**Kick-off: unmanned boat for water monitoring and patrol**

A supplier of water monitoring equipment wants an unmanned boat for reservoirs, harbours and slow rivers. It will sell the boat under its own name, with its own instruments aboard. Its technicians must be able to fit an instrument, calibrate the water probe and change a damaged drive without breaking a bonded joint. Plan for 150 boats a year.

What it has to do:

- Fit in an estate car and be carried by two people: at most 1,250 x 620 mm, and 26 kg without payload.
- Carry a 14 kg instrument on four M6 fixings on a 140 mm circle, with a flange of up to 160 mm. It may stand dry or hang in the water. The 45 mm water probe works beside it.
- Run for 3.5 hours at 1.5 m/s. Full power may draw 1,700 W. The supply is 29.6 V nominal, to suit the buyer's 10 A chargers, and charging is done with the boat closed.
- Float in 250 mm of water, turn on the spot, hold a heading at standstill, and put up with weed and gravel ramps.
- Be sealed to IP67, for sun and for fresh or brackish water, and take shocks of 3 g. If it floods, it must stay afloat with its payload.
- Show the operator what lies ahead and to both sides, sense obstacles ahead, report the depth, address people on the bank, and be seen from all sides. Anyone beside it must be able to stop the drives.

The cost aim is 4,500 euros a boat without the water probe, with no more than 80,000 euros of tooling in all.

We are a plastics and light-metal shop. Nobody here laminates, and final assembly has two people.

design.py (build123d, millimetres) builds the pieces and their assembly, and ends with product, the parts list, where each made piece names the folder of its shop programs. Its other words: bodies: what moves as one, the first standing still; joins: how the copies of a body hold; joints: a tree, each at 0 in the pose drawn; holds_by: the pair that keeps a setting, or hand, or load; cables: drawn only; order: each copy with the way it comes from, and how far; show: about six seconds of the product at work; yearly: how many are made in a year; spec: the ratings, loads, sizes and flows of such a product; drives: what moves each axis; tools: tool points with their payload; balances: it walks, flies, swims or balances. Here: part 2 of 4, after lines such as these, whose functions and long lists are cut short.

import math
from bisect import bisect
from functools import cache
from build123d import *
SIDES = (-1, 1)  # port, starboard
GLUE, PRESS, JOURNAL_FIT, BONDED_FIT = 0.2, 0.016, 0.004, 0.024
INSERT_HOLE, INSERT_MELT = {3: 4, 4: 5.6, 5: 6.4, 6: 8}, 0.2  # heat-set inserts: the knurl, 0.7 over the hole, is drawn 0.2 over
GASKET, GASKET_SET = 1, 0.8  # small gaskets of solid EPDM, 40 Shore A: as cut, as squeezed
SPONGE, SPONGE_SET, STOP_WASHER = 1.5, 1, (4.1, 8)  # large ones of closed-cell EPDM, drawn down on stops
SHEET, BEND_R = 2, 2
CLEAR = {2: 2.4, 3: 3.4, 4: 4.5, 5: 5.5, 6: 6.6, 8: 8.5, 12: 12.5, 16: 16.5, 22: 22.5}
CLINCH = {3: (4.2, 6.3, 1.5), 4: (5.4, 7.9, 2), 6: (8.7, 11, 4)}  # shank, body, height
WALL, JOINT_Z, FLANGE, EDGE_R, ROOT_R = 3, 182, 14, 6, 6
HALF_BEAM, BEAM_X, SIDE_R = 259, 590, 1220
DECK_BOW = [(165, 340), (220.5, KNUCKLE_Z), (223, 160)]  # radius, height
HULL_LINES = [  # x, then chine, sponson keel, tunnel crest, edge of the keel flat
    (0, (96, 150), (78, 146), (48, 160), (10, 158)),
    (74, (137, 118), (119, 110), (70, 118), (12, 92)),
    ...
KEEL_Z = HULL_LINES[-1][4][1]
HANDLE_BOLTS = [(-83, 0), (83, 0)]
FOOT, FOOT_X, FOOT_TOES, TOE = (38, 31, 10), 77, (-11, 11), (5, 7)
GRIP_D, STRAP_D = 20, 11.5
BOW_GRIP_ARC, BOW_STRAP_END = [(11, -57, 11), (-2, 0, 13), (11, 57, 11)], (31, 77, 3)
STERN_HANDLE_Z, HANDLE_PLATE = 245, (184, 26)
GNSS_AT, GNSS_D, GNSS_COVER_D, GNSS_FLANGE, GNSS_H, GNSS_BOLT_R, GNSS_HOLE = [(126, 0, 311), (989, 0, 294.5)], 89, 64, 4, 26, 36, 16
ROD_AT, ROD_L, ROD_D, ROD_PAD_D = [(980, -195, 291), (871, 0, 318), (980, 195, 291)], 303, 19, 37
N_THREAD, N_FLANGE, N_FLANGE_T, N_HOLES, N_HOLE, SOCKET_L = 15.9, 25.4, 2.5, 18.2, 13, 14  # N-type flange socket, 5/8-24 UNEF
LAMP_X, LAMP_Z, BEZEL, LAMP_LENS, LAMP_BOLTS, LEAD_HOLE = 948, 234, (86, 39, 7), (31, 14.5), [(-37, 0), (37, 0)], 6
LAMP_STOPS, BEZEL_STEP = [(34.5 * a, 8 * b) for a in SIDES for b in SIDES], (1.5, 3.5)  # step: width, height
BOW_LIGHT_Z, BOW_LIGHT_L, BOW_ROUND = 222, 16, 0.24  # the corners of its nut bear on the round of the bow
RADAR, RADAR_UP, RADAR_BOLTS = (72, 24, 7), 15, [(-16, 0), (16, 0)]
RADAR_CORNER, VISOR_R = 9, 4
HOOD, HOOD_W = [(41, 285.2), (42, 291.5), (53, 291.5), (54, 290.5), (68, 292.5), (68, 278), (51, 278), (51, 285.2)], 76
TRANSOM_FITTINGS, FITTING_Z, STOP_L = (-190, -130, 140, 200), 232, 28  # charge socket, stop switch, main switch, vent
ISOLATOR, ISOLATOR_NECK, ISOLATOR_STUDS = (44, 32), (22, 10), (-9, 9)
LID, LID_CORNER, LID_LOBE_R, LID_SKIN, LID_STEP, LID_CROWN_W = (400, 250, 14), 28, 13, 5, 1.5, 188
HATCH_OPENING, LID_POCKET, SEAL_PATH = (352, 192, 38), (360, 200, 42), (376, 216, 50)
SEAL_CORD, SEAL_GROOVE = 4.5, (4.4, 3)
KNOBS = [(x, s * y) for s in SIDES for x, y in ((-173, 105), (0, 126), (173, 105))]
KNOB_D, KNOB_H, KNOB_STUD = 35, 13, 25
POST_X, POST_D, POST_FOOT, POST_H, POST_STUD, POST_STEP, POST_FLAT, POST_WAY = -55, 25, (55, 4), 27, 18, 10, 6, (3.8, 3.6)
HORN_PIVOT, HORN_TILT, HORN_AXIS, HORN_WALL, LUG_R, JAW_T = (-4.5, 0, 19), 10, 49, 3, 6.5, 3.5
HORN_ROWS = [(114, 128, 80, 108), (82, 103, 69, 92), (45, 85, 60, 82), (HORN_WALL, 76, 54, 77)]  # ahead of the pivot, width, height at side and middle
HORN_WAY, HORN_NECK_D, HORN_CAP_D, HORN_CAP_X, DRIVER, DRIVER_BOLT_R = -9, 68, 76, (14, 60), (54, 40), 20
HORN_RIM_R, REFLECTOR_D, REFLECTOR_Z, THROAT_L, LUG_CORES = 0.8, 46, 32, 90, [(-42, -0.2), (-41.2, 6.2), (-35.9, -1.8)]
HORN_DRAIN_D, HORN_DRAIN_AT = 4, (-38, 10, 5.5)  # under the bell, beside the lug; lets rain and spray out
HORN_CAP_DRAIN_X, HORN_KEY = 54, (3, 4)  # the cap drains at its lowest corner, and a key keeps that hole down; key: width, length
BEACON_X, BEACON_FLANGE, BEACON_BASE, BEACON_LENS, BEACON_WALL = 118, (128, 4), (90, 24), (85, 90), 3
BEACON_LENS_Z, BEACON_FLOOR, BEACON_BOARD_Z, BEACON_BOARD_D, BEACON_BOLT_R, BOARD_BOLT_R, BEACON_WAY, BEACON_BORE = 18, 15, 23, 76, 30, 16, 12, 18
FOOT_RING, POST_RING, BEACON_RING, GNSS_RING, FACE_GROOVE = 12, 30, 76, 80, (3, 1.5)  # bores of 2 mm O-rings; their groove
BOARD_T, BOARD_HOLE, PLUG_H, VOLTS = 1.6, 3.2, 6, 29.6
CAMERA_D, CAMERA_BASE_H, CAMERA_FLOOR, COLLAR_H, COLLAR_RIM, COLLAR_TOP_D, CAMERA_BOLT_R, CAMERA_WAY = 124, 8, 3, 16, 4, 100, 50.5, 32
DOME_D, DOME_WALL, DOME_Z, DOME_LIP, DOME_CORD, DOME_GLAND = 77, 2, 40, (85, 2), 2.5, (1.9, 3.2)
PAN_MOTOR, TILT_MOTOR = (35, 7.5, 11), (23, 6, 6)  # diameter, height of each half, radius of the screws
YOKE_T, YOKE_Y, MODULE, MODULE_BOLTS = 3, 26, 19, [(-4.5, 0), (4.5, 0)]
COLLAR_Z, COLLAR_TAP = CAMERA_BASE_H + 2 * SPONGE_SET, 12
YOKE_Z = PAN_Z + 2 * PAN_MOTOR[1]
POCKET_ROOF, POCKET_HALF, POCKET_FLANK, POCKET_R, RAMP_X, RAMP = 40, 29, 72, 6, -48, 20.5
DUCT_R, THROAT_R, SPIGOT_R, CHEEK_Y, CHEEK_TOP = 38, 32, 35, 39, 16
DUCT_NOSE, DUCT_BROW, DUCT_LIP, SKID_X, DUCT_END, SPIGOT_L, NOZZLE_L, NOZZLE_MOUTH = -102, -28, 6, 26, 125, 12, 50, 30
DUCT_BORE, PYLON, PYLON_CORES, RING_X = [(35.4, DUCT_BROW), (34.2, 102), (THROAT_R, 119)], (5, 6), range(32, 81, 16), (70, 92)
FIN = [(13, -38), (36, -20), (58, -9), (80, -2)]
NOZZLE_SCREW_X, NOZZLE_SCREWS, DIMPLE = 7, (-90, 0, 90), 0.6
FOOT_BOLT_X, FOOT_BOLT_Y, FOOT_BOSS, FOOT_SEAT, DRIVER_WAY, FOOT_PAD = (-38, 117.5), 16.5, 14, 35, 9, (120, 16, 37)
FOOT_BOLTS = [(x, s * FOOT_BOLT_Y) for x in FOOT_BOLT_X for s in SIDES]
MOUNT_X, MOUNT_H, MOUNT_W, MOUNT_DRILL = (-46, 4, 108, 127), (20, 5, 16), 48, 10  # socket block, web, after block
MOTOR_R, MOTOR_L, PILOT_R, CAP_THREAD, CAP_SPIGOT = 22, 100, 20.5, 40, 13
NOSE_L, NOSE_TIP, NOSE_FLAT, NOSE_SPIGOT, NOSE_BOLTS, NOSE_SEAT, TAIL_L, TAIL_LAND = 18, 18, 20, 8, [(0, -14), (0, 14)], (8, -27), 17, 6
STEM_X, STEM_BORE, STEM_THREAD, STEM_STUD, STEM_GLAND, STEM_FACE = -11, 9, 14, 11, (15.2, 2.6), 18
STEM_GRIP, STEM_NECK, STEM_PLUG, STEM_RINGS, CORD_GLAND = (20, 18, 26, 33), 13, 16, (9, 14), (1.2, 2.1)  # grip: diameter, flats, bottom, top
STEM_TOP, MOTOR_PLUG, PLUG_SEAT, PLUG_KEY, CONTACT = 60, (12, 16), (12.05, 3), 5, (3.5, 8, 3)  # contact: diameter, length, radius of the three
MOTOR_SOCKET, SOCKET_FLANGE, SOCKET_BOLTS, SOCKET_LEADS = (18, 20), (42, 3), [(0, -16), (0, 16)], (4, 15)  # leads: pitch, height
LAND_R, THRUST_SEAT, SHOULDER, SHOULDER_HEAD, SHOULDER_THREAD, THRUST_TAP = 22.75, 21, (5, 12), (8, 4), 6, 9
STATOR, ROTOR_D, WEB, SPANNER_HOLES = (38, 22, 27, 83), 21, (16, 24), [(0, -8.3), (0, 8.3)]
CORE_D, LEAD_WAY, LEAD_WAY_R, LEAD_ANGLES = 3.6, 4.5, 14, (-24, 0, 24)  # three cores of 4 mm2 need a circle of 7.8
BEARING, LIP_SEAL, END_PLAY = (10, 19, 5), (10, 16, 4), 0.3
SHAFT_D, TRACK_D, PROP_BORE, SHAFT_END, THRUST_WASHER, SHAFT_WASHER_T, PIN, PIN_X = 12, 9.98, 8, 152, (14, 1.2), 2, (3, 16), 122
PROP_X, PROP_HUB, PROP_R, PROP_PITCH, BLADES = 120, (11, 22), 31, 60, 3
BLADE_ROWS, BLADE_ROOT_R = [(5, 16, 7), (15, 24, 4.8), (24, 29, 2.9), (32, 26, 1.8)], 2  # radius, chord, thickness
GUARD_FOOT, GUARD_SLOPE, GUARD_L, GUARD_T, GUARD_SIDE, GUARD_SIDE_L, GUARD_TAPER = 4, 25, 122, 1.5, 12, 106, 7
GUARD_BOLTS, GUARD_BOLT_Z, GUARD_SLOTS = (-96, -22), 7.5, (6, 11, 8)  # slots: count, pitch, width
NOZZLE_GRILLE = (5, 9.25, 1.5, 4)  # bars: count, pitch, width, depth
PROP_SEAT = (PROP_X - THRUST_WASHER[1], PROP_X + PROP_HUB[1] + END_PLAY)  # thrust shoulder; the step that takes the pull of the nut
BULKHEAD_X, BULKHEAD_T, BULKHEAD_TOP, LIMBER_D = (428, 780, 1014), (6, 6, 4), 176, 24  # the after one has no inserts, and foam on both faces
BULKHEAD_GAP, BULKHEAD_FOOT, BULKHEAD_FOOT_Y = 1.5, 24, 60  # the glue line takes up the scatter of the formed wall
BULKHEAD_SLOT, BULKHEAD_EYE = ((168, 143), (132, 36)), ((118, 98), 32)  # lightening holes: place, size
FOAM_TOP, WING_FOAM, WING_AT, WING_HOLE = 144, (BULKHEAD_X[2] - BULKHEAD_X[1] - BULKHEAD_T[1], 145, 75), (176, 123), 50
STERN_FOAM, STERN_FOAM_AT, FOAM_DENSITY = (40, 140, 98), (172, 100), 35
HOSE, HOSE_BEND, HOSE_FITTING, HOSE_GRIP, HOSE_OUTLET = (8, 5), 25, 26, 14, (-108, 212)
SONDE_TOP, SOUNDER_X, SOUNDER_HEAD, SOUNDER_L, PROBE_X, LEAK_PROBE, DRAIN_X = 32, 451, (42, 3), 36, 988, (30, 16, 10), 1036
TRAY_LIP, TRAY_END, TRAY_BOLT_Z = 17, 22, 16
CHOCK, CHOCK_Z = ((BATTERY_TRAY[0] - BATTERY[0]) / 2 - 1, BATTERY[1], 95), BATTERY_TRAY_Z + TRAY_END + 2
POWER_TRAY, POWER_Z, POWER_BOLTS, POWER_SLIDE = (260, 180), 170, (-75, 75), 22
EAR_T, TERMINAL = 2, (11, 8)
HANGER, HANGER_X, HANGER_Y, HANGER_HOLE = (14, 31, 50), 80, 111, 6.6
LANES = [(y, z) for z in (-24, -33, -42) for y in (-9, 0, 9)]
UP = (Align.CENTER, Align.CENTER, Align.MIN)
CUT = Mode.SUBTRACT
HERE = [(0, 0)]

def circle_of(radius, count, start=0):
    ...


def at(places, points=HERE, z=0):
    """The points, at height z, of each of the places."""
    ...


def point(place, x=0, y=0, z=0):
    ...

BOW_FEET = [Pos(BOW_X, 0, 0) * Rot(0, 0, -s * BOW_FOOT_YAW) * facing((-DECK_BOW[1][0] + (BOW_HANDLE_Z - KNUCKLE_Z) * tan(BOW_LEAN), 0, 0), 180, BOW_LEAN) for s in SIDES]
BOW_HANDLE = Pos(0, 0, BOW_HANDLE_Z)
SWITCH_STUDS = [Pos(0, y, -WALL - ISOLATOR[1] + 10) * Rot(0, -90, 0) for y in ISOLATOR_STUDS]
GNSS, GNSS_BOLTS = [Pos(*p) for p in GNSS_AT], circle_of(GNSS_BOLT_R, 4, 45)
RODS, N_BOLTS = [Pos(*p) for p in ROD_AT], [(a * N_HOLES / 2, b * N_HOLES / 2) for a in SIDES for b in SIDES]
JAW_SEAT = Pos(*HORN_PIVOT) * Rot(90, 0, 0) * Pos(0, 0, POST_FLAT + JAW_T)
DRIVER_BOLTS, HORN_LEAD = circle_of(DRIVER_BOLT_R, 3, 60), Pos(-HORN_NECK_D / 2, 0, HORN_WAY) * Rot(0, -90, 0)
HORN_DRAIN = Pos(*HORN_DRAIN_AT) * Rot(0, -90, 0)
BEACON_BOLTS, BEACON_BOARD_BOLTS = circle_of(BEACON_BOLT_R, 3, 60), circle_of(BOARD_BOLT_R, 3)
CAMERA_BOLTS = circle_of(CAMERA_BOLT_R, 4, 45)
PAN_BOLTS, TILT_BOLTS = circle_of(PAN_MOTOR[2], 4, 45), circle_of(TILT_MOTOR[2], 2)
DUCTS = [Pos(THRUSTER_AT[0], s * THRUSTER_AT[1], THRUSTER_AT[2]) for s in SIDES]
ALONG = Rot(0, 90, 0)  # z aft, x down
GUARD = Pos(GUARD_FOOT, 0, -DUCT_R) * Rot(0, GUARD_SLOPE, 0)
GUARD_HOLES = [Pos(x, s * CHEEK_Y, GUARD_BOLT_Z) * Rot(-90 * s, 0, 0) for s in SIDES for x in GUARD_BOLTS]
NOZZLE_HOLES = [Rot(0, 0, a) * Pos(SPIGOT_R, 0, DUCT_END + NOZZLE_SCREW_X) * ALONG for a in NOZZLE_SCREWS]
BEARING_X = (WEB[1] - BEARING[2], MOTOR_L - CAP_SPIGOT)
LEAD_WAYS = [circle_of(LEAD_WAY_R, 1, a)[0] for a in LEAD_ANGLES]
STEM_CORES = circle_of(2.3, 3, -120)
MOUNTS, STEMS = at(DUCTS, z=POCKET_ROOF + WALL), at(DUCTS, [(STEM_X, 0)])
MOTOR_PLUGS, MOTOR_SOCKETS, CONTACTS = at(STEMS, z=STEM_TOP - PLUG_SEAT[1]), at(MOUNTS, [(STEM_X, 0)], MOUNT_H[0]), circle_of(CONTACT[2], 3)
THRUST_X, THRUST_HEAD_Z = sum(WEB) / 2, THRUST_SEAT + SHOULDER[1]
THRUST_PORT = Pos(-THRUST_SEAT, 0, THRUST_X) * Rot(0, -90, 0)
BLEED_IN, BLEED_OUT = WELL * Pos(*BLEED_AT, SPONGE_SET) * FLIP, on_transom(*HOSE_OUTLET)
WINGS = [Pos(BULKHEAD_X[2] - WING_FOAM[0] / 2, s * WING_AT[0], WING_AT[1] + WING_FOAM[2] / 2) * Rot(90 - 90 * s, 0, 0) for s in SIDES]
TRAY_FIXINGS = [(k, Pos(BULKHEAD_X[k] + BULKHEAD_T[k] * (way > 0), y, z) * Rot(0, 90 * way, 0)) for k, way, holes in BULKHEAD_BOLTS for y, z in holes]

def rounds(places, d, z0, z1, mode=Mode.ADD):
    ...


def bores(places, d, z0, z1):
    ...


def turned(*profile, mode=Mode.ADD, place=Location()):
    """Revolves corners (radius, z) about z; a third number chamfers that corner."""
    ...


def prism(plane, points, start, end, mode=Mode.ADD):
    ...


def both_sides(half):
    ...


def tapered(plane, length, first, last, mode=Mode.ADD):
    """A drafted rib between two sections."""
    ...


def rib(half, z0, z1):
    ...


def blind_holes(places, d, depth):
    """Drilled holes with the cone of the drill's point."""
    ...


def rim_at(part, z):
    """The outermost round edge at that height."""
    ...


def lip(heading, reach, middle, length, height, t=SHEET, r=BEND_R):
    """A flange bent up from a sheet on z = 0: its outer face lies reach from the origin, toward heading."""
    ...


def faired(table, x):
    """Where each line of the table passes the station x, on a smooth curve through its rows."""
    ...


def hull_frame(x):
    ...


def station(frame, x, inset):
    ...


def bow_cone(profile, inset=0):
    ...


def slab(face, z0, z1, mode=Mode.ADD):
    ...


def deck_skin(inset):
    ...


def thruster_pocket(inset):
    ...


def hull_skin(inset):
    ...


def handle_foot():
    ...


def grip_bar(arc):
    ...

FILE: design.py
def make_bow_handle():
    with BuildPart() as handle:
        grip_bar(BOW_GRIP_ARC)
        start, end = Edge.make_three_point_arc(*BOW_GRIP_ARC) @ 0.97, Vector(BOW_STRAP_END)
        strap = Solid.make_cylinder(STRAP_D / 2, (end - start).length, Plane(start, z_dir=end - start))
        add([strap, strap.mirror(Plane.XZ)])
        add([p * handle_foot() for p in BOW_FEET])
        add(BOW_HANDLE.inverse() * bow_cone(DECK_BOW), mode=CUT)
        bores(BOW_FEET, INSERT_HOLE[6], -1, 8.5)
        r, (width, depth) = FOOT_RING / 2 + 1, FACE_GROOVE
        for place in BOW_FEET:
            turned((r - width / 2, -1), (r + width / 2, -1), (r + width / 2, depth), (r - width / 2, depth), place=place, mode=CUT)
    return handle.part


def make_handle_gasket():
    with BuildPart() as gasket:
        with BuildSketch(), Locations((FOOT_X - 3, 0)):
            RectangleRounded(FOOT[0] + 6, FOOT[1], 4)
        extrude(amount=GASKET)
        bores(HANDLE_BOLTS[1:], CLEAR[6], 0, GASKET)
    return gasket.part


def make_handle_plate():
    with BuildPart() as plate:
        with BuildSketch():
            RectangleRounded(*HANDLE_PLATE, 6)
        extrude(amount=SHEET)
        bores(HANDLE_BOLTS, CLEAR[6], 0, SHEET)
    return plate.part


# ---------------------------------------------------------------- antennas, lamps and radar

def make_positioning_antenna():
    with BuildPart() as antenna:
        turned((0, 0), (GNSS_D / 2, 0), (GNSS_D / 2, GNSS_FLANGE, 1), (GNSS_COVER_D / 2, GNSS_FLANGE), (GNSS_COVER_D / 2 - 0.5, GNSS_H), (0, GNSS_H))
        fillet(rim_at(antenna, GNSS_H), 4)
        face_groove(HERE, GNSS_RING, 0, 1)
        rounds(HERE, 12, -SOCKET_L, 0)  # TNC socket
        bores(GNSS_BOLTS, CLEAR[3], 0, GNSS_FLANGE)
    return antenna.part


def face_groove(places, bore, z, way):
    """The groove for a 2 mm O-ring of that bore, cut up (1) or down (-1) from z."""
    with BuildSketch(Plane.XY.offset(z)) as ring, Locations(*places):
        Circle(bore / 2 + 1 + FACE_GROOVE[0] / 2)
        Circle(bore / 2 + 1 - FACE_GROOVE[0] / 2, mode=CUT)
    extrude(ring.sketch, way * FACE_GROOVE[1], mode=CUT)


def make_antenna_socket():
    with BuildPart() as socket:
        with BuildSketch():
            RectangleRounded(N_FLANGE, N_FLANGE, 3)
        extrude(amount=N_FLANGE_T)
        rounds(HERE, N_THREAD, 0, 18)
        rounds(HERE, 12, -SOCKET_L, 0)
        bores(N_BOLTS, CLEAR[3], 0, N_FLANGE_T)
    return socket.part


def socket_pad(side, corner, t):
    with BuildPart() as pad:
        with BuildSketch():
            RectangleRounded(side, side, corner)
        extrude(amount=t)
        bores(HERE, N_HOLE, 0, t)
        bores(N_BOLTS, CLEAR[3], 0, t)
    return pad.part


def make_socket_gasket():
    return socket_pad(26, 3, GASKET)


def make_socket_plate():
    return socket_pad(26, 6, SHEET)


def make_antenna_foot():
    with BuildPart() as foot:
        turned((N_THREAD / 2, 6), (9.8, 6, 0.5), (9.8, 30), (11.2, 30, 0.5), (11.2, 72, 0.5), (0, 72), (0, 18), (N_THREAD / 2, 18))
    return foot.part


def make_antenna_rod():
    with BuildPart() as rod:
        turned((0, 72), (ROD_D / 2, 72), (ROD_D / 2, ROD_L - 19), (11.5, ROD_L - 19), (11.5, ROD_L, 1.5), (0, ROD_L))
    return rod.part


def bezel_outline(inset=0):
    x, y = BEZEL[0] / 2 - inset, BEZEL[1] / 2 - inset
    with BuildSketch() as outline:
        with BuildLine():
            for s in SIDES:
                ThreePointArc((s * x, s * (y - 4)), (0, s * y), (-s * x, s * (y - 4)))
                Line((s * x, -s * (y - 4)), (s * x, s * (y - 4)))
        make_face()
        fillet(outline.vertices(), 9 - inset)
    return outline.face()


def make_lamp_bezel():
    with BuildPart() as bezel:
        for outline, height in ((bezel_outline(), BEZEL_STEP[1]), (bezel_outline(BEZEL_STEP[0]), BEZEL[2])):
            slab(outline, 0, height)
            fillet(bezel.edges().group_by(Axis.Z)[-1], 1)
        for more, depth in ((0.3, BEZEL[2]), (2, 2)):
            with BuildSketch():
                Ellipse(LAMP_LENS[0] + more, LAMP_LENS[1] + more)
            extrude(amount=depth, mode=CUT)
        bores(LAMP_BOLTS, INSERT_HOLE[3], 0, 5.2)
        rounds(LAMP_STOPS, 3, -SPONGE_SET, 0)
    return bezel.part


def make_lamp():
    with BuildPart() as lamp:
        with BuildSketch(Plane.XY.offset(1)):
            Ellipse(*LAMP_LENS)
            split(bisect_by=Plane.XZ, keep=Keep.BOTTOM)
        revolve(axis=Axis((0, 0, 1), (1, 0, 0)), revolution_arc=180)
        with BuildSketch():
            Ellipse(LAMP_LENS[0] + 1.7, LAMP_LENS[1] + 1.7)
        extrude(amount=2)
    return lamp.part


def make_lamp_gasket():
    with BuildPart() as gasket:
        slab(bezel_outline(), 0, SPONGE)
        bores(LAMP_BOLTS + LAMP_STOPS, CLEAR[3], 0, SPONGE)
        bores(HERE, LEAD_HOLE, 0, SPONGE)
    return gasket.part


def make_radar():
    with BuildPart() as radar:
        with BuildSketch() as face:
            Rectangle(*RADAR[:2])
            chamfer(face.vertices().group_by(Axis.Y)[0], RADAR_CORNER)
            fillet(face.vertices(), 3)
        extrude(amount=RADAR[2])
        chamfer(radar.edges().group_by(Axis.Z)[-1], 1)
        bores(RADAR_BOLTS, 3, 0, 5.5)
    return radar.part


def make_radar_gasket():
    with BuildPart() as gasket:
        with BuildSketch():
            SlotOverall(42, 12)
        extrude(amount=GASKET)
        bores(RADAR_BOLTS, CLEAR[3], 0, GASKET)
        bores(HERE, LEAD_HOLE, 0, GASKET)
    return gasket.part


def make_radar_hood():
    with BuildPart() as hood:
        prism(Plane.XZ, HOOD, -HOOD_W / 2, HOOD_W / 2)
        fillet(hood.edges().filter_by(Axis.Y).sort_by(Axis.X)[1], VISOR_R)
        add(Pos(0, 0, GLUE) * deck_skin(0), mode=CUT)
    return hood.part


def through_fitting(head_d, head_h, thread, length):
    """A bought fitting with a sealed head outside the skin and a thread through it."""
    with BuildPart() as fitting:
        turned((0, -length), (thread / 2, -length, 0.8), (thread / 2, 0), (head_d / 2, 0), (head_d / 2, head_h, head_h / 2), (0, head_h))
    return fitting.part


def make_stop_switch():
    return through_fitting(22, 5, 16, STOP_L)


def make_charge_socket():
    return through_fitting(24, 12, 16, STOP_L)


def make_main_switch():
    (d, depth), (neck, length) = ISOLATOR, ISOLATOR_NECK
    with BuildPart() as switch:
        turned((0, -WALL - depth), (d / 2, -WALL - depth, 2), (d / 2, -WALL), (neck / 2, -WALL), (neck / 2, length, 1), (0, length))
        with BuildSketch(Plane.XY.offset(length)):
            SlotOverall(neck - 2, 6, rotation=90)
        extrude(amount=14)
        rounds(SWITCH_STUDS, TERMINAL[0], 0, d / 2 + TERMINAL[1])
    return switch.part


def make_port_plug():
    return through_fitting(24, 4, 16, 16)


def make_vent():
    return through_fitting(18, 7, 12, 11)


def make_bow_light():
    return through_fitting(18, 5, 12, BOW_LIGHT_L)


def make_drain_plug():
    return through_fitting(22, 4, 12, 12)


def make_echo_sounder():
    return through_fitting(*SOUNDER_HEAD, 16, SOUNDER_L)


def make_hose_fitting():
    with BuildPart() as fitting:
        add(through_fitting(18, 2, 12, HOSE_FITTING))
        bores(HERE, HOSE[1], -HOSE_FITTING, 2)
        bores(HERE, HOSE[0] - 0.2, -HOSE_FITTING, HOSE_GRIP - HOSE_FITTING)  # its collet and O-ring
    return fitting.part


def make_bleed_hose():
    """Lets the well's air out through the transom, so that the water stands as high in it as outside. It rises all the way, and drains back."""
    start, end, bend = (point(p, z=z) for p, z in ((BLEED_IN, HOSE_GRIP - HOSE_FITTING), (BLEED_OUT, HOSE_GRIP - HOSE_FITTING), (BLEED_OUT, -2 * HOSE_FITTING)))
    z = WING_AT[1] + WING_FOAM[2] + HOSE[0] / 2 + 0.3
    with BuildLine() as way:
        FilletPolyline(start, (start.X, start.Y, z - 3), (BULKHEAD_X[1] - 2 * POWER_SLIDE, end.Y, z), bend, end, radius=HOSE_BEND)
    with BuildPart() as hose:
        with BuildSketch(Plane(start)):
            Circle(HOSE[0] / 2)
            Circle(HOSE[1] / 2, mode=CUT)
        sweep(path=way.wire())
    return hose.part


# ---------------------------------------------------------------- hatch, horn and beacon

def lid_outline():
    with BuildSketch() as outline:
        Rectangle(*LID[:2])
        chamfer(outline.vertices(), LID_CORNER)
        with Locations(*KNOBS[1::3]):
            Circle(LID_LOBE_R)
        fillet(outline.vertices().filter_by(lambda v: abs(v.Y) < LID[1] / 2 + 0.01), 7)
    return outline.face()


def make_hatch_lid():
    with BuildPart() as lid:
        slab(lid_outline(), 0, LID[2])
        with Locations(*[(0, s * (LID_CROWN_W / 2 + 30), LID[2] - LID_STEP) for s in SIDES]):
            Box(LID[0] + 2, 60, LID_STEP, align=UP, mode=CUT)
        with BuildSketch():  # pocket and seal groove
            RectangleRounded(*LID_POCKET)
        extrude(amount=LID[2] - LID_SKIN, mode=CUT)
        with BuildSketch():
            (length, width, r), w = SEAL_PATH, SEAL_GROOVE[0]
            RectangleRounded(length + w, width + w, r + w / 2)
            RectangleRounded(length - w, width - w, r - w / 2, mode=CUT)
        extrude(amount=SEAL_GROOVE[1], mode=CUT)
        face_groove([(POST_X, 0)], POST_RING, LID[2], -1)
        face_groove([(BEACON_X, 0)], BEACON_RING, LID[2], -1)
        for points, d in LID_HOLES:
            bores(points, d, 0, LID[2])
    return lid.part


LID_HOLES = [([(BEACON_X + x, y) for x, y in BEACON_BOLTS], CLEAR[4]), (KNOBS, CLEAR[6]), ([(BEACON_X, 0)], BEACON_WAY), ([(POST_X, 0)], CLEAR[16])]


def make_hatch_seal():
    with BuildSketch() as loop:
        RectangleRounded(*SEAL_PATH)
    with BuildPart() as seal:
        with BuildSketch(Plane(loop.wire() @ 0, z_dir=loop.wire() % 0)):
            Circle(SEAL_CORD / 2)
        sweep(path=loop.wire())
    return seal.part


def make_hatch_frame():
    with BuildPart() as frame:  # stiffens the rim and carries the knobs' nuts
        slab(Face(lid_outline().outer_wire().offset_2d(-WALL)), 0, SHEET)
        with BuildSketch():
            RectangleRounded(*HATCH_OPENING)
        extrude(amount=SHEET, mode=CUT)
        bores(KNOBS, CLINCH[6][0], 0, SHEET)
    return frame.part


def make_hatch_knob():
    with BuildPart() as knob:
        with BuildSketch(Plane.XY.offset(6)) as star:
            Circle(KNOB_D / 2)
            with PolarLocations(KNOB_D / 2 + 1.5, 4):
                Circle(10, mode=CUT)
            fillet(star.vertices(), 2)
        extrude(amount=KNOB_H - 6)
        with Locations((0, 0, KNOB_H - 40.2)):
            Sphere(40, mode=Mode.INTERSECT)
        rounds(HERE, 12.5, 0, 6)
        rounds(HERE, 6, -KNOB_STUD, 0)
    return knob.part


def make_cable_hanger():
    with BuildPart() as hanger:
        Box(*HANGER, align=(Align.CENTER, Align.CENTER, Align.MAX))
        fillet(hanger.edges().filter_by(Axis.X).group_by(Axis.Z)[0], 5)
        with Locations((0, 0, -11)):  # plugs pass the window, and their leads drop into the channels
            Box(HANGER[0], HANGER[1] - 6, 14, mode=CUT)
        with BuildSketch(Plane.YZ), Locations(*[(y, -30) for y, _ in LANES[:3]]):
            SlotCenterToCenter(24, HANGER_HOLE, rotation=90)
        extrude(amount=HANGER[0], both=True, mode=CUT)
    return hanger.part


def make_horn_post():
    r, (foot_d, foot_h) = POST_D / 2, POST_FOOT
    with BuildPart() as post:
        turned((0, -POST_STUD), (8, -POST_STUD, 1), (8, -3), (6.9, -3), (6.9, 0), (foot_d / 2, 0), (foot_d / 2, foot_h, 1.5), (r, foot_h, 2), (r, POST_H, 3), (0, POST_H))
        with Locations((0, POST_FLAT, POST_STEP)):
            Box(POST_D + 2, POST_D, POST_H, align=(Align.CENTER, Align.MAX, Align.MIN), mode=CUT)
        bores([Pos(*HORN_PIVOT) * Rot(-90, 0, 0)], 5, 0, POST_D)
        bores([(POST_WAY[0], 0)], POST_WAY[1], -POST_STUD, POST_STEP)
    return post.part


def make_post_jaw():
    """The loose cheek of the fork. It stands on the post's step, so the horn cannot turn it or its screw."""
    with BuildPart() as jaw:
        turned((0, POST_STEP), (POST_D / 2, POST_STEP), (POST_D / 2, POST_H, 3), (0, POST_H))
        split(bisect_by=Plane.XZ.offset(POST_FLAT))
        bores([JAW_SEAT], CLEAR[5], -JAW_T, 0)
        bores([JAW_SEAT], 10.6, 0, POST_D / 2)  # the screw's head is sunk
    return jaw.part


def horn_section(z, width, side, middle, inset):
    x, y, top = side / 2 - inset, width / 2 - inset, middle / 2 - inset
    with BuildSketch(Plane.XY.offset(z)) as barrel:
        with BuildLine():
            for s in SIDES:
                ThreePointArc((s * x, -s * y), (s * top, 0), (s * x, s * y))
                Line((s * x, s * y), (-s * x, s * y))
        make_face()
        fillet(barrel.vertices(), 9 - inset)
    return barrel.sketch


def make_horn_bell(drilled=True):
    neck, seam, r = HORN_NECK_D / 2, -HORN_CAP_X[0], REFLECTOR_D / 2
    with BuildPart() as ribs:  # they carry the reflector
        for angle in (0, 120, 240):
            tapered(Plane.XY.rotated((0, 0, angle - 90)).offset(1), REFLECTOR_Z + 16, rib(1.2, 5, r + 2), rib(0.7, 5, r + 2))
        turned((0, 1), (r + 0.6, 1), (r, REFLECTOR_Z), (r - 2.05, REFLECTOR_Z), (r - 2.2, REFLECTOR_Z + 15, 1), (0, REFLECTOR_Z + 15), mode=Mode.INTERSECT)
    with BuildPart() as bell:
        loft([horn_section(*row, 0) for row in HORN_ROWS])
        fillet(bell.faces().sort_by(Axis.Z)[-1].edges(), HORN_RIM_R)
        loft([horn_section(*HORN_ROWS[-1], 0), horn_section(0, *HORN_ROWS[-1][1:], 2)])
        loft([horn_section(*row, HORN_WALL) for row in HORN_ROWS], mode=CUT)
        turned((neck, 0), (50, 0), (50, 0.8), mode=CUT)
        turned((neck - 3.8, 0), (neck, 0), (neck, seam), (neck - 1.6, seam), (neck - 1.7, seam - 6, 0.5), (neck - 3.5, seam - 6))
        turned((0, 1), (13.2, 1), (11.6, THROAT_L), (0, THROAT_L))  # the throat of the folded horn
        add(ribs.solids())
        turned((0, 0), (9, 0), (10.2, THROAT_L), (0, THROAT_L), mode=CUT)
        with BuildSketch(Plane.XZ) as lug:
            with Locations((-HORN_AXIS, 0)):
                Circle(LUG_R)
            Polygon((-HORN_AXIS, -LUG_R + 1), (-neck + 1, -LUG_R + 1), (-neck + 1, 2), (-neck - 3, 2), (-neck - 3.5, 14), (-HORN_AXIS, LUG_R - 1), align=None)
        for s in SIDES:
            extrude(lug.sketch, s * POST_FLAT, taper=1)
        turned((0, -POST_FLAT), (2.8, -POST_FLAT), (2.65, 0), (2.8, POST_FLAT), (0, POST_FLAT), place=Pos(-HORN_AXIS, 0, 0) * Rot(90, 0, 0), mode=CUT)
        for x, z in LUG_CORES:  # they keep the root of the lug from sinking
            for s in SIDES:
                turned((0, 1), (1.5, 1), (1.6, POST_FLAT), (0, POST_FLAT), place=Pos(x, 0, z) * Rot(90 * s, 0, 0), mode=CUT)
        bores(DRIVER_BOLTS, CLEAR[3], 0, HORN_WALL)
        half, mouth = HORN_KEY[0] / 2, seam - 6
        prism(Plane.XZ, both_sides([(half + 0.3, mouth + HORN_KEY[1] + 0.5), (half + 0.8, mouth)]), neck - 5, neck, CUT)  # notch for the cap's key
        if drilled:
            bores([HORN_LEAD], 5, -6, 1)
            bores([HORN_DRAIN], HORN_DRAIN_D, -2 * HORN_WALL, 1)
    return bell.part


def make_horn_reflector():
    r = REFLECTOR_D / 2
    with BuildPart() as reflector:
        turned((r - 2, REFLECTOR_Z, 0.3), (r, REFLECTOR_Z), (r, 111, 1.5), (0, 111), (0, 100), (10, 108), (r - 2, 108, 4))
    return reflector.part


def make_horn_cap():
    neck, r, (seam, end) = HORN_NECK_D / 2, HORN_CAP_D / 2, HORN_CAP_X
    with BuildPart() as cap:
        turned((neck - 1.4, -seam), (neck, -seam), (r, -seam - 7), (r, -end), (4.5, -end), (4.5, -DRIVER[1] - 3), (CLEAR[4] / 2, -DRIVER[1] - 3), (CLEAR[4] / 2, -DRIVER[1]),
               (7.5, -DRIVER[1]), (7.5, 2.5 - end), (r - 2.5, 2.5 - end, 2), (r - 2.5, -seam - 9), (neck - 1.4, -seam - 6))
        fillet(rim_at(cap, -end), 5)
        prism(Plane.XZ, rib(HORN_KEY[0] / 2, -seam - 6, HORN_KEY[1] - seam - 6), neck - 3.5, neck - 1)
        bores([Pos(-r, 0, -HORN_CAP_DRAIN_X) * ALONG], HORN_DRAIN_D, -1, 2 * HORN_WALL)
    return cap.part


def make_horn_driver():
    with BuildPart() as driver:
        turned((0, -DRIVER[1]), (DRIVER[0] / 2, -DRIVER[1], 3), (DRIVER[0] / 2, 0), (9, 0), (9, -6), (0, -6))
        bores(DRIVER_BOLTS, 3, -9, 0)
        bores(HERE, 4, -DRIVER[1], 8 - DRIVER[1])
    return driver.part


def make_beacon_base():
    (flange_d, flange_h), (d, h), seat, ledge = BEACON_FLANGE, BEACON_BASE, BEACON_LENS[0] / 2 + 0.1, BEACON_BOARD_D / 2 + 1
    with BuildPart() as base:
        turned((BEACON_BORE / 2, 0), (flange_d / 2, 0), (flange_d / 2, flange_h, 1.5), (d / 2, flange_h), (d / 2, h, 0.5), (seat, h, 0.5), (seat, BEACON_LENS_Z),
               (ledge, BEACON_LENS_Z), (ledge, BEACON_FLOOR), (BEACON_BORE / 2, BEACON_FLOOR))
        bores(BEACON_BOLTS, 4, 0, 11)
        bores(BEACON_BOARD_BOLTS, 3, BEACON_FLOOR - 9, BEACON_FLOOR)
    return base.part


def make_beacon_lens():
    r, h = BEACON_LENS[0] / 2, BEACON_LENS[1]
    with BuildPart() as lens:
        turned((r - BEACON_WALL, 0), (r, 0, 0.6), (r, h, 1.5), (0, h), (0, h - BEACON_WALL), (r - BEACON_WALL, h - BEACON_WALL))
    return lens.part


def make_beacon_board():
    with BuildPart() as board:
        rounds(HERE, BEACON_BOARD_D, 0, BOARD_T)
        bores(BEACON_BOARD_BOLTS, BOARD_HOLE, 0, BOARD_T)
    return board.part


# ---------------------------------------------------------------- dome camera

def make_camera_base():
    r, room = CAMERA_D / 2, DOME_D / 2 - DOME_WALL
    with BuildPart() as base:
        turned((7, 0), (r - 2, 0), (r, CAMERA_BASE_H - 2), (r, CAMERA_BASE_H), (room, CAMERA_BASE_H), (room, CAMERA_FLOOR), (7, CAMERA_FLOOR))
        bores(CAMERA_BOLTS, CLEAR[4], 0, CAMERA_BASE_H)
        bores(PAN_BOLTS, CLEAR[2], 0, CAMERA_FLOOR)
    return base.part


def make_camera_gasket():
    with BuildPart() as gasket:
        rounds(HERE, CAMERA_D - 4, 0, SPONGE)
        bores(HERE, DOME_D - 2 * DOME_WALL, 0, SPONGE)
        bores(CAMERA_BOLTS, CLEAR[STOP_WASHER[1]], 0, SPONGE)
    return gasket.part


def make_camera_collar():
    r, top, bore, seat = CAMERA_D / 2, COLLAR_TOP_D / 2, DOME_D / 2 + 0.2, DOME_LIP[0] / 2 + 0.5
    gland, lip_top, roof = DOME_D / 2 + DOME_GLAND[0], DOME_LIP[1], DOME_LIP[1] + DOME_GLAND[1]  # an O-ring round the dome keeps rain from its lip
    with BuildPart() as collar:
        with BuildSketch(Plane.XZ):
            with BuildLine():
                Polyline((top, COLLAR_H), (bore, COLLAR_H), (bore, roof), (gland, roof), (gland, lip_top + 0.8), (gland + 0.6, lip_top),
                         (seat, lip_top), (seat, 0), (r, 0), (r, COLLAR_RIM))
                RadiusArc((r, COLLAR_RIM), (top, COLLAR_H), -40)
            make_face()
        revolve(axis=Axis.Z)
        bores(CAMERA_BOLTS, 4, 0, COLLAR_TAP)
    return collar.part


def make_dome_ring():
    with BuildPart() as ring:
        turned((DOME_D / 2 + 0.2, 0), (COLLAR_TOP_D / 2, 0), (COLLAR_TOP_D / 2, 1), (DOME_D / 2 + 4, 5), (DOME_D / 2 + 0.2, 5))
    return ring.part


def make_camera_dome():
    r, h = DOME_D / 2, DOME_Z - COLLAR_Z
    with BuildPart() as dome:
        with BuildSketch(Plane.XZ):
            with BuildLine():
                Polyline((r - DOME_WALL, h), (r - DOME_WALL, 0), (DOME_LIP[0] / 2, 0), (DOME_LIP[0] / 2, DOME_LIP[1]), (r, DOME_LIP[1]), (r, h))
                CenterArc((0, h), r, 0, 90)
                Line((0, h + r), (0, h + r - DOME_WALL))
                CenterArc((0, h), r - DOME_WALL, 0, 90)
            make_face()
        revolve(axis=Axis.Z)
    return dome.part


def gimbal_stator(size, bolts):
    d, h, _ = size
    with BuildPart() as stator:
        turned((3.05, 0), (d / 2, 0, 0.5), (d / 2, h - 0.05, 0.5), (3.05, h - 0.05))
        bores(bolts, 2, 0, 5)
    return stator.part


def gimbal_rotor(size, bolts):
    d, h, _ = size
    with BuildPart() as rotor:
        turned((2.2, 0.5), (3, 0.5), (3, h), (d / 2, h, 0.5), (d / 2, 2 * h, 1), (2.2, 2 * h))
        bores(bolts, 2, 2 * h - 5, 2 * h)
    return rotor.part


def make_camera_yoke():
    rise, r = DOME_Z - YOKE_Z, TILT_MOTOR[0] / 2
    axis = Pos(0, YOKE_Y, rise) * Rot(90, 0, 0)
    with BuildPart() as yoke:
        with BuildSketch():
            Circle(PAN_MOTOR[0] / 2)
            Rectangle(2 * r, YOKE_Y, align=(Align.CENTER, Align.MIN))
        extrude(amount=YOKE_T)
        with BuildSketch(Plane(axis)):
            Circle(r)
            Rectangle(2 * r, rise, align=(Align.CENTER, Align.MAX))
        extrude(amount=-YOKE_T)
        prism(Plane.YZ, [(YOKE_Y - 3, YOKE_T), (YOKE_Y, YOKE_T), (YOKE_Y, YOKE_T + 3)], -r, r)
        bores(PAN_BOLTS, CLEAR[2], 0, YOKE_T)
        bores(HERE, 9, 0, YOKE_T)
        bores(at(axis, TILT_BOLTS), CLEAR[2], -YOKE_T, 0)
    return yoke.part


def make_camera_cradle():
    half, face = MODULE / 2, YOKE_Y - 2 * TILT_MOTOR[1]
    screws = at(Pos(0, face, 0) * Rot(90, 0, 0), TILT_BOLTS)
    with BuildPart() as cradle:
        prism(Plane.YZ, [(-5, half), (half, half), (half, -6), (face, -6), (face, half + 2), (-5, half + 2)], -half, half)
        bores(screws, CLEAR[2], 0, 2)
        bores(screws, 4.4, 2, face - half)
        bores(MODULE_BOLTS, CLEAR[2], half, half + 2)
    return cradle.part


def make_camera_module():
    with BuildPart() as module:
        Box(MODULE, MODULE, MODULE)
        chamfer(module.edges().filter_by(Axis.X), 1)
        turned((0, 9), (6, 9), (6, 17), (7.5, 17), (7.5, 25, 0.5), (5.5, 25), (4, 24), (0, 24), place=Rot(0, -90, 0))
        bores(MODULE_BOLTS, 2, MODULE / 2 - 5, MODULE / 2)
    return module.part

# ---------------------------------------------------------------- thrusters

def make_thruster_duct(drilled=True):
    end, seat, (pylon_x, pylon_half), inner = DUCT_END + SPIGOT_L - 0.3, MOTOR_R + 0.1, PYLON, DUCT_BORE[0][0] + 0.3
    with BuildPart() as cheek:
        prism(Plane.YZ, [(CHEEK_Y, 0), (CHEEK_Y - 0.2, CHEEK_TOP), (inner + 0.2, CHEEK_TOP), (inner, 0), (inner + 0.4, -DUCT_R), (CHEEK_Y - 0.4, -DUCT_R)], DUCT_NOSE, DUCT_END - 3)
        prism(Plane.XZ, [*FIN, (DUCT_END, FIN[-1][1]), (DUCT_END, -DUCT_R)], -CHEEK_Y - 1, 0, CUT)
        split(bisect_by=Plane(GUARD).offset(2 * GUARD_T))
        split(bisect_by=Plane(Pos(DUCT_END - 4, 0, 0) * Rot(0, 45, 0)), keep=Keep.BOTTOM)
        split(bisect_by=Plane(Pos(DUCT_END - 4, 0, 0) * Rot(0, 135, 0)), keep=Keep.BOTTOM)
        prism(Plane.YZ, [(inner + 1, CHEEK_TOP), (inner - 2.5, CHEEK_TOP), (inner + 1, 8)], DUCT_BROW + 2, MOTOR_L)
        tapered(Plane.XY.offset(-23.5), -8.5, [(SKID_X, 26.6), (DUCT_END - 8, 26.6), (DUCT_END - 8, 29.7), (SKID_X, 29.7)],
                [(SKID_X + 7, 26.8), (DUCT_END - 9, 26.8), (DUCT_END - 9, 29.5), (SKID_X + 7, 29.5)])  # skid
    with BuildPart() as stays:  # pylon, guide vanes and the ring that steadies the motor
        tapered(Plane.YZ.offset(pylon_x), PROP_X - pylon_x, rib(pylon_half, 18, 36), rib(pylon_half + 1.1, 18, 36))
        fillet(stays.faces().sort_by(Axis.X)[0].edges().filter_by(lambda e: abs(e.center().Y) > 1), pylon_half - 1)
        for angle in (-120, 120):
            tapered(Plane(Rot(angle, 0, 0) * Plane.YZ.offset(RING_X[0] + 1).location), PROP_X - RING_X[0], rib(1, 20, 36), rib(1.5, 20, 36))
        turned((0, RING_X[1]), (THROAT_R - 0.3, RING_X[1]), DUCT_BORE[-1], (THROAT_R + 1, end), (0, end), place=ALONG, mode=CUT)
        turned((0, RING_X[0]), (seat + 2.4, RING_X[0]), (seat + 2.7, RING_X[1]), (0, RING_X[1]), place=ALONG)
        tapered(Plane.YZ.offset(RING_X[1]), 9, rib(pylon_half, seat + 0.2, 33), rib(0.8, seat + 0.6, 33))
        turned((0, 0), (seat + 0.9, 0), (seat, RING_X[1]), (0, RING_X[1]), place=ALONG, mode=CUT)
    with BuildPart() as fork:  # takes the forward screws; the cable stem slides in between its prongs
        front, back, half = FOOT_BOLT_X[0] - FOOT_BOSS / 2, DUCT_BROW + 6, FOOT_BOLT_Y + FOOT_BOSS / 2
        prism(Plane.XZ, [(front, POCKET_ROOF), (back, POCKET_ROOF), (back + 0.4, 24), (back - 3.3, 24), (back - 3.5, FOOT_SEAT - 0.8), (front - 0.2, FOOT_SEAT - 0.4)], -half - 1, half + 1)
        prism(Plane.YZ, both_sides([(half + 0.5, 24), (half, POCKET_ROOF)]), front - 1, 0, Mode.INTERSECT)
    with BuildPart() as duct:
        turned((0, DUCT_BROW + 1), (DUCT_R, DUCT_BROW + 2), (DUCT_R, DUCT_END), (SPIGOT_R - 0.1, DUCT_END), (SPIGOT_R - 0.25, end, 0.8), (0, end), place=ALONG)
        tapered(Plane.XY.offset(-8), 8.2 - DUCT_R, *([(DUCT_LIP - 3, -inner - 1), (x, -inner - 1), (x, inner + 1), (DUCT_LIP - 3, inner + 1)] for x in (DUCT_LIP + 3, DUCT_LIP + 2.5)))  # sill behind the guard's foot
        prism(Plane.XZ, [(DUCT_BROW, 0), (DUCT_LIP - 1, 0), (DUCT_LIP, -40), (DUCT_BROW, -40)], -40, 40, CUT)
        with BuildSketch(Plane.XY.offset(POCKET_ROOF)) as pad, Locations((FOOT_PAD[2], 0)):
            RectangleRounded(*FOOT_PAD[:2], 6)
        extrude(pad.sketch, -7, taper=-3)
        for place in at(Location(), FOOT_BOLTS[2:], POCKET_ROOF):
            turned((0, 0), (FOOT_BOSS / 2 - 0.3, 0), (FOOT_BOSS / 2, -12), (0, -12), place=place)
        add(fork.part)
        turned((0, front - 1), (DUCT_BORE[0][0] + 0.2, front - 1), *DUCT_BORE, (THROAT_R + 0.2, end), (0, end), place=ALONG, mode=CUT)
        add([cheek.part, cheek.part.mirror(Plane.XZ), stays.part])
        with BuildSketch(Plane.XY.offset(30)) as slot:
            gap = STEM_NECK / 2 + 0.15
            Polygon(*((x, s * y) for s in SIDES for x, y in ((front - 10, gap + 0.9), (STEM_X + gap, gap - 0.1))[::s]), align=None)
            fillet(slot.vertices().group_by(Axis.X)[-1], gap - 0.5)
        extrude(slot.sketch, POCKET_ROOF - 29, taper=-1, mode=CUT)
        with BuildSketch(Plane.XY.offset(POCKET_ROOF)) as cores:
            with Locations(*((x, 0) for x in PYLON_CORES)):
                RectangleRounded(12, 7, 2)
            with Locations((pylon_x + 6, 0), (RING_X[1] - 0.5, 0)):
                RectangleRounded(6, 7, 2)
        extrude(cores.sketch, -12.5, taper=1, mode=CUT)
        bores(FOOT_BOLTS[2:], CLEAR[5], FOOT_SEAT - 5, POCKET_ROOF)
        head, pilot, floor = SHOULDER_HEAD[0] / 2 + 0.15, SHOULDER[0] / 2 - 0.25, MOTOR_R + 3.5
        turned((0, floor), (pilot - 0.1, floor), (pilot, THRUST_HEAD_Z), (head, THRUST_HEAD_Z), (head + 0.15, POCKET_ROOF), (0, POCKET_ROOF), place=Pos(THRUST_X, 0), mode=CUT)
        if drilled:
            bores([(THRUST_X, 0)], SHOULDER[0], MOTOR_R, THRUST_HEAD_Z)  # reamed for the motor's shoulder screw
            bores(FOOT_BOLTS[:2], CLEAR[5], FOOT_SEAT - 1, POCKET_ROOF)
            bores(FOOT_BOLTS, DRIVER_WAY, -DUCT_R, FOOT_SEAT)  # the screws go in from below
            bores([GUARD * p for p in GUARD_HOLES], CLEAR[3], -4, 0)
            blind_holes([ALONG * p for p in NOZZLE_HOLES], CLEAR[3], DIMPLE)
    return duct.part


def make_nozzle():
    start, seat, end = DUCT_END, DUCT_END + SPIGOT_L, DUCT_END + NOZZLE_L
    with BuildPart() as nozzle:
        count, pitch, width, depth = NOZZLE_GRILLE
        turned((SPIGOT_R, start, 0.5), (DUCT_R, start), (DUCT_R, seat + 4), (NOZZLE_MOUTH, end, 0.5), (0, end), (0, end - depth), (NOZZLE_MOUTH - 2.5, end - depth),
               (THROAT_R, seat + 10), (THROAT_R, seat), (SPIGOT_R, seat))
        with BuildSketch(Plane.XY.offset(end - depth - 1)) as openings:  # milled through the end wall; the bars between them keep out fingers and weed
            Circle(NOZZLE_MOUTH - 3)
            with GridLocations(0, pitch, 1, count):
                Rectangle(2 * NOZZLE_MOUTH, width, mode=CUT)
            fillet(openings.vertices(), 1.5)
        extrude(amount=depth + 2, mode=CUT)
        bores(NOZZLE_HOLES, 3, -1, 4)
    return nozzle.part


GUARD_LIPS = [(90 * s, CHEEK_Y + GUARD_T, s * GUARD_SIDE_L / 2, GUARD_SIDE_L, GUARD_SIDE) for s in SIDES]


def make_weed_guard():
    count, pitch, width = GUARD_SLOTS
    with BuildPart() as guard:
        with BuildSketch():
            with Locations((-GUARD_L / 2, 0)):
                Rectangle(GUARD_L, 2 * (CHEEK_Y - GUARD_T))
                with GridLocations(GUARD_L / 2 - 3, pitch, 2, count):
                    SlotOverall(GUARD_L / 2 - 6, width, mode=CUT)
            with Locations(*(((x - GUARD_FOOT) / math.cos(math.radians(GUARD_SLOPE)), y) for x, y in FOOT_BOLTS[:2])):  # the thruster's forward screws pass here
                SlotCenterToCenter(4, DRIVER_WAY, mode=CUT)
        extrude(amount=GUARD_T)
        for flange in GUARD_LIPS:
            lip(*flange, GUARD_T, GUARD_T)
        prism(Plane.XZ, [(-GUARD_SIDE_L, GUARD_SIDE - GUARD_TAPER), (GUARD_TAPER - GUARD_SIDE_L, GUARD_SIDE), (-GUARD_SIDE_L, GUARD_SIDE)], -2 * CHEEK_Y, 2 * CHEEK_Y, CUT)
        for y in (CHEEK_Y, -CHEEK_Y - GUARD_T):
            prism(Plane.XZ, [(-4, 2 * GUARD_T + 1), (0, 2 * GUARD_T + 1), (GUARD_TAPER, GUARD_SIDE - 4), (GUARD_TAPER, GUARD_SIDE - 2), (0, GUARD_SIDE), (-4, GUARD_SIDE)], y, y + GUARD_T)
        bores(GUARD_HOLES, CLEAR[3], -1, 2)
    return guard.part


def make_motor_tube():
    """A shoulder screw, fitted in the duct's pylon and seated in the web, holds the land against the pylon and passes on thrust and torque:
    150 N at the peak, 3 MPa on the plastic. The duct's ring steadies the after end."""
    thread, seat, stator = CAP_THREAD / 2, (BEARING[1] + BONDED_FIT) / 2, STATOR[0] / 2 + 0.03
    mouth = [(PILOT_R, 0, 0.5), (PILOT_R, 6.5), (thread, 7), (thread, 13.5), (thread + 0.2, 13.5), (thread + 0.2, WEB[0])]
    with BuildPart() as tube:
        turned(mouth[0], (PILOT_R, WEB[0]), (8, WEB[0]), (8, BEARING_X[0]), (seat, BEARING_X[0]), (seat, WEB[1], 0.4), (17.5, WEB[1]), (17.5, STATOR[2]), (stator, STATOR[2]),
               (stator, MOTOR_L - WEB[0]), *((r, MOTOR_L - z, *edge) for r, z, *edge in mouth[::-1]), (MOTOR_R, MOTOR_L),
               (MOTOR_R, WEB[1]), (LAND_R, WEB[1], 0.5), (LAND_R, WEB[0], 0.5), (MOTOR_R, WEB[0]), (MOTOR_R, 0))
        bores([THRUST_PORT], SHOULDER[0], 0, 3)
        bores([THRUST_PORT], 4, -THRUST_TAP, 0)  # blind: the motor stays sealed
        bores(LEAD_WAYS, LEAD_WAY, *WEB)
        bores(NOSE_BOLTS, 4, *WEB)
    return tube.part


CAP_PILOT = [(MOTOR_R, 0), (PILOT_R - 0.02, 0), (PILOT_R - 0.02, 2), (19.3, 2), (19.3, 4), (PILOT_R - 0.02, 4)]  # shoulder, pilot with O-ring groove
CAP_PROFILE = [*CAP_PILOT, (PILOT_R - 0.02, 6, 0.25), (19.25, 6), (19.25, 8), (CAP_THREAD / 2, 8), (CAP_THREAD / 2, CAP_SPIGOT, 0.7)]  # relief, M40 x 1 with thread lock
STEM_PORT = Pos(-NOSE_FLAT, 0, STEM_X) * Rot(0, -90, 0)


def make_motor_nose():
    """It slides straight on over the leads, and two screws draw it to the tube's web."""
    floor, (gland, depth) = -NOSE_L - 1, STEM_GLAND
    with BuildPart() as nose:
        turned((0, -NOSE_L - NOSE_TIP), (MOTOR_R, -NOSE_L - NOSE_TIP), *CAP_PILOT, (PILOT_R - 0.02, NOSE_SPIGOT, 0.7), (17.5, NOSE_SPIGOT), (17.5, 1), (13, -5), (8, STEM_X), (8, floor), (0, floor))
        fillet(rim_at(nose, -NOSE_L - NOSE_TIP), NOSE_TIP)
        turned((0, 3), (STEM_FACE / 2, 3), (STEM_FACE / 2, 0), (gland / 2, 0, 0.4), (gland / 2, -depth), (STEM_THREAD / 2, -depth), (STEM_THREAD / 2, 3 - NOSE_FLAT), (0, 3 - NOSE_FLAT), place=STEM_PORT, mode=CUT)
        bores(NOSE_BOLTS, NOSE_SEAT[0], -NOSE_L - NOSE_TIP, NOSE_SEAT[1])
        bores(NOSE_BOLTS, CLEAR[4], NOSE_SEAT[1], 1)
    return nose.part


def make_motor_tail():
    start, end, seat, seal = BEARING_X[1], MOTOR_L + TAIL_L, BEARING[1] / 2 + 0.005, LIP_SEAL[1] / 2
    floor = start + BEARING[2] + END_PLAY  # the after bearing floats; the forward one locates the shaft
    with BuildPart() as tail:
        turned((5.5, end), (PROP_HUB[0], end), (MOTOR_R, MOTOR_L + 3), *((r, MOTOR_L - z, *edge) for r, z, *edge in CAP_PROFILE), (seat, start, 0.4), (seat, floor),
               (seal, floor, 0.3), (seal, end - TAIL_LAND), (5.5, end - TAIL_LAND))
        blind_holes(at(Location(), SPANNER_HOLES, end), 3, 3)  # for a pin spanner
    return tail.part


def make_motor_shaft():
    """The seals run on a hardened track, and pass clear over the pin's hole in the thinner end."""
    journal, body, track, seat, shoulder, (thrust, neck) = (BEARING[0] + JOURNAL_FIT) / 2, SHAFT_D / 2, TRACK_D / 2, PROP_BORE / 2, BEARING_X[1], PROP_SEAT
    with BuildPart() as shaft:
        turned((0, BEARING_X[0]), (journal, BEARING_X[0], 0.5), (journal, WEB[1]), (body, WEB[1], 0.3), (body, shoulder, 0.3), (journal, shoulder), (journal, shoulder + BEARING[2]),
               (track, shoulder + BEARING[2]), (track, thrust, 0.4), (seat, thrust), (seat, neck, 0.4), (1.9, neck), (1.9, neck + 2), (2.5, neck + 2), (2.5, SHAFT_END, 0.5), (0, SHAFT_END))
        bores([Pos(0, 0, PIN_X) * ALONG], PIN[0] - PRESS, -body, body)
    return shaft.part


def make_cable_stem():
    """Carries the motor's leads and their plug: screwed into the nose, and sealed in the hull's mount by two O-rings."""
    end, gland, top, (grip, flats, low, high), (depth, width) = NOSE_FLAT - STEM_STUD, NOSE_FLAT - STEM_GLAND[1], STEM_TOP, STEM_GRIP, CORD_GLAND
    root, foot, plug, groove = STEM_GLAND[0] / 2 - depth, STEM_FACE / 2 - 0.2, STEM_PLUG / 2 - 0.05, STEM_PLUG / 2 - depth
    grooves = [(r, POCKET_ROOF + z + s * width / 2) for z in STEM_RINGS for r, s in ((plug, -1), (groove, -1), (groove, 1), (plug, 1))]
    with BuildPart() as stem:
        turned((STEM_BORE / 2, end), (STEM_THREAD / 2, end, 0.6), (STEM_THREAD / 2, gland), (root, gland), (root, NOSE_FLAT), (foot, NOSE_FLAT), (foot, low), (grip / 2, low), (grip / 2, high),
               (STEM_NECK / 2, high), (STEM_NECK / 2, POCKET_ROOF + 0.5), (plug, POCKET_ROOF + 0.5), *grooves, (plug, top, 1), (STEM_BORE / 2, top))
        bores(HERE, PLUG_SEAT[0], top - PLUG_SEAT[1], top)
        with Locations(*((0, s * (flats / 2 + 2), low) for s in SIDES)):
            Box(grip, 4, high - low, align=UP, mode=CUT)
    return stem.part


def make_potting():
    """Resin round the three cores in the head of the stem: it keeps a flooded motor from flooding the hull."""
    with BuildPart() as resin:
        rounds(HERE, STEM_BORE - 0.04, 0, MOUNT_H[0])
        bores(STEM_CORES, CORE_D, 0, MOUNT_H[0])
    return resin.part


def keyed_round(play, z0, z1, mode=Mode.ADD):
    with BuildSketch(Plane.XY.offset(z0)) as outline:
        Circle(MOTOR_PLUG[0] / 2 + play)
        split(bisect_by=Plane.YZ.offset(-PLUG_KEY - play))
    extrude(outline.sketch, z1 - z0, mode=mode)


def make_motor_plug():
    """Soldered to the three cores and bonded into the stem with its flat ahead. It mates by itself as the thruster goes on from outside."""
    (d, depth, _), length = CONTACT, MOTOR_PLUG[1]
    with BuildPart() as plug:
        keyed_round(0, 0, length)
        chamfer(plug.edges().group_by(Axis.Z)[-1], 0.6)
        bores(CONTACTS, d, length - depth, length)
    return plug.part


def make_motor_socket():
    (d, height), spigot, roof = MOTOR_SOCKET, STEM_PLUG / 2 - 0.05, (point(MOTOR_PLUGS[0], z=MOTOR_PLUG[1] + 1) - point(MOTOR_SOCKETS[0])).Z
    with BuildPart() as socket:
        turned((0, -2), (spigot, -2, 0.4), (spigot, 0), (d / 2, 0), (d / 2, height, 1), (0, height))
        with BuildSketch():
            SlotOverall(SOCKET_FLANGE[0], d + 2, rotation=90)
        extrude(amount=SOCKET_FLANGE[1])
        bores(SOCKET_BOLTS, CLEAR[3], 0, SOCKET_FLANGE[1])
        keyed_round(0.2, -2, roof, CUT)
        rounds(CONTACTS, CONTACT[0], roof - CONTACT[1], roof)
    return socket.part


def ring_of(bore, d, z0, z1):
    with BuildPart() as ring:
        rounds(HERE, d, z0, z1)
        bores(HERE, bore, z0, z1)
    return ring.part


def propeller(hand):
    """The roots bear 7 MPa at the rated torque and 12 at the peak; sintered PA12 bears 11 for good and breaks at 45."""
    hub_r, hub_l = PROP_HUB
    with BuildPart() as blade:
        for r, chord, thick in BLADE_ROWS:
            twist = hand * math.degrees(math.atan2(PROP_PITCH, 2 * math.pi * r))
            with BuildSketch(Plane(Plane.YZ.offset(r).location * Pos(0, hub_l / 2) * Rot(0, 0, twist))):
                with BuildLine():
                    Spline(*((chord * u, thick * v) for u, v in circle_of(0.5, 12, 90)), periodic=True)
                make_face()
        loft()
        rounds([Rot(0, 0, 180)], 2 * PROP_R, 0, hub_l, Mode.INTERSECT)
    with BuildPart() as screw:
        turned((0, 0), (hub_r, 0), (hub_r - 1.5, hub_l, 1), (0, hub_l), place=Rot(0, 0, 60))
        with PolarLocations(0, BLADES):
            add(blade.part)
        fillet(edges(Select.NEW), BLADE_ROOT_R)
        bores(HERE, PROP_BORE + 0.2, 0, hub_l)
        Box(PIN[1] + 0.6, PIN[0] + 0.2, PIN_X - PROP_X + PIN[0] / 2 + 0.5, align=UP, mode=CUT)
    return screw.part


def make_port_propeller():
    return propeller(1)


def make_starboard_propeller():
    return propeller(-1)


def make_thruster_mount():
    """Bonded over the pocket's roof: blind inserts for the thruster's screws and the socket for its stem. The aft bulkhead stands against its after block"""
    with BuildPart() as mount:
        steps = [(x, h) for k, h in enumerate(MOUNT_H) for x in MOUNT_X[k:k + 2]]
        prism(Plane.XZ, [(MOUNT_X[0], 0), *steps, (MOUNT_X[-1], 0)], -MOUNT_W / 2, MOUNT_W / 2)
        turned((0, 0), (STEM_PLUG / 2 + 1, 0), (STEM_PLUG / 2, 1), (STEM_PLUG / 2, MOUNT_H[0]), (0, MOUNT_H[0]), place=Pos(STEM_X, 0), mode=CUT)
        bores(FOOT_BOLTS, INSERT_HOLE[5], 0, MOUNT_DRILL)
        bores(at(Pos(STEM_X, 0), SOCKET_BOLTS, MOUNT_H[0]), INSERT_HOLE[3], -MOUNT_DRILL, 0)
    return mount.part


# ---------------------------------------------------------------- inside the hull

def bulkhead(k):
    x, thick = BULKHEAD_X[k], BULKHEAD_T[k]
    sponson = faired(HULL_LINES, x)[1]
    with BuildPart() as wall:
        with BuildSketch(Plane.YZ.offset(x)):  # four short feet set the glue line
            with Locations(*((s * BULKHEAD_FOOT_Y, 0) for s in SIDES)):
                Rectangle(BULKHEAD_FOOT, BULKHEAD_TOP)
            with Locations((0, BULKHEAD_TOP)):
                Rectangle(3 * HALF_BEAM, BULKHEAD_FOOT)
        extrude(amount=thick)
        extrude(Face(station(hull_frame, x, WALL + GLUE / 2)), thick, dir=(1, 0, 0), mode=Mode.INTERSECT)
        extrude(Face(station(hull_frame, x, WALL + BULKHEAD_GAP)), thick, dir=(1, 0, 0))
        split(bisect_by=Plane.XY.offset(BULKHEAD_TOP), keep=Keep.BOTTOM)
        with BuildSketch(Plane.YZ.offset(x)):
            with Locations((0, KEEL_Z + WALL), *((s * sponson.Y, sponson.Z + WALL) for s in SIDES)):  # limber holes
                Circle(LIMBER_D / 2)
            with Locations(*both_sides(BULKHEAD_SLOT[:1])):
                SlotOverall(*BULKHEAD_SLOT[1])
            with Locations(*both_sides(BULKHEAD_EYE[:1])):
                Circle(BULKHEAD_EYE[1] / 2)
            with Locations((0, 100)):  # way for leads and air
                RectangleRounded(170, 78, 36)
            if k == 1:  # the power tray lies in this notch
                with Locations((0, BULKHEAD_TOP)):
                    RectangleRounded(POWER_TRAY[1] + 4, 2 * (BULKHEAD_TOP - POWER_Z + 5), 3)
            if k == 2:  # and slides through this window
                with Locations((0, POWER_Z - TRAY_LIP / 2)):
                    Rectangle(POWER_TRAY[1] + 2, TRAY_LIP + 0.6)
                with Locations(*((p.position.Y, p.position.Z) for p in MOUNTS)):
                    Rectangle(MOUNT_W + 2 * BULKHEAD_GAP, 2 * (MOUNT_H[1] + BULKHEAD_GAP))
        extrude(amount=thick, mode=CUT)
        if k == 2:
            add([p * thruster_pocket(WALL + BULKHEAD_GAP) for p in DUCTS], mode=CUT)
        else:
            bores([p for j, p in TRAY_FIXINGS if j == k], INSERT_HOLE[4], -thick, 0)
    return wall.part


def make_fore_bulkhead():
    return bulkhead(0)


def make_middle_bulkhead():
    return bulkhead(1)


def make_aft_bulkhead():
    return bulkhead(2)


def make_bow_foam():
    """Poured into the forepeak while the bulkhead's holes are taped over; drips run aft through the upper ones.
    Swamped, 19 litres of foam and 15.3 of other pieces carry the boat's 25 kg with 9 to spare; a payload of 14 kg and 5 litres needs 9."""
    with BuildPart() as fill:
        Box(BULKHEAD_X[0], 3 * HALF_BEAM, FOAM_TOP, align=(Align.MIN, Align.CENTER, Align.MIN))
        add(hull_skin(WALL), mode=Mode.INTERSECT)
    return fill.part


def foam_block(size):
    with BuildPart() as block:
        Box(*size, align=UP)
    return block.part


def make_wing_foam():
    """The thruster's socket is unscrewed and lifted out through the hole."""
    with BuildPart() as block:
        Box(*WING_FOAM)
        socket = point(MOTOR_SOCKETS[1]) - point(WINGS[1])
        with Locations((socket.X, socket.Y)):
            Hole(WING_HOLE / 2)
    return block.part


def make_stern_foam():
    return foam_block(STERN_FOAM)


def make_foam_chock():
    """Fills the room between a pack and its bulkhead, so that the pack cannot slide."""
    return foam_block(CHOCK)
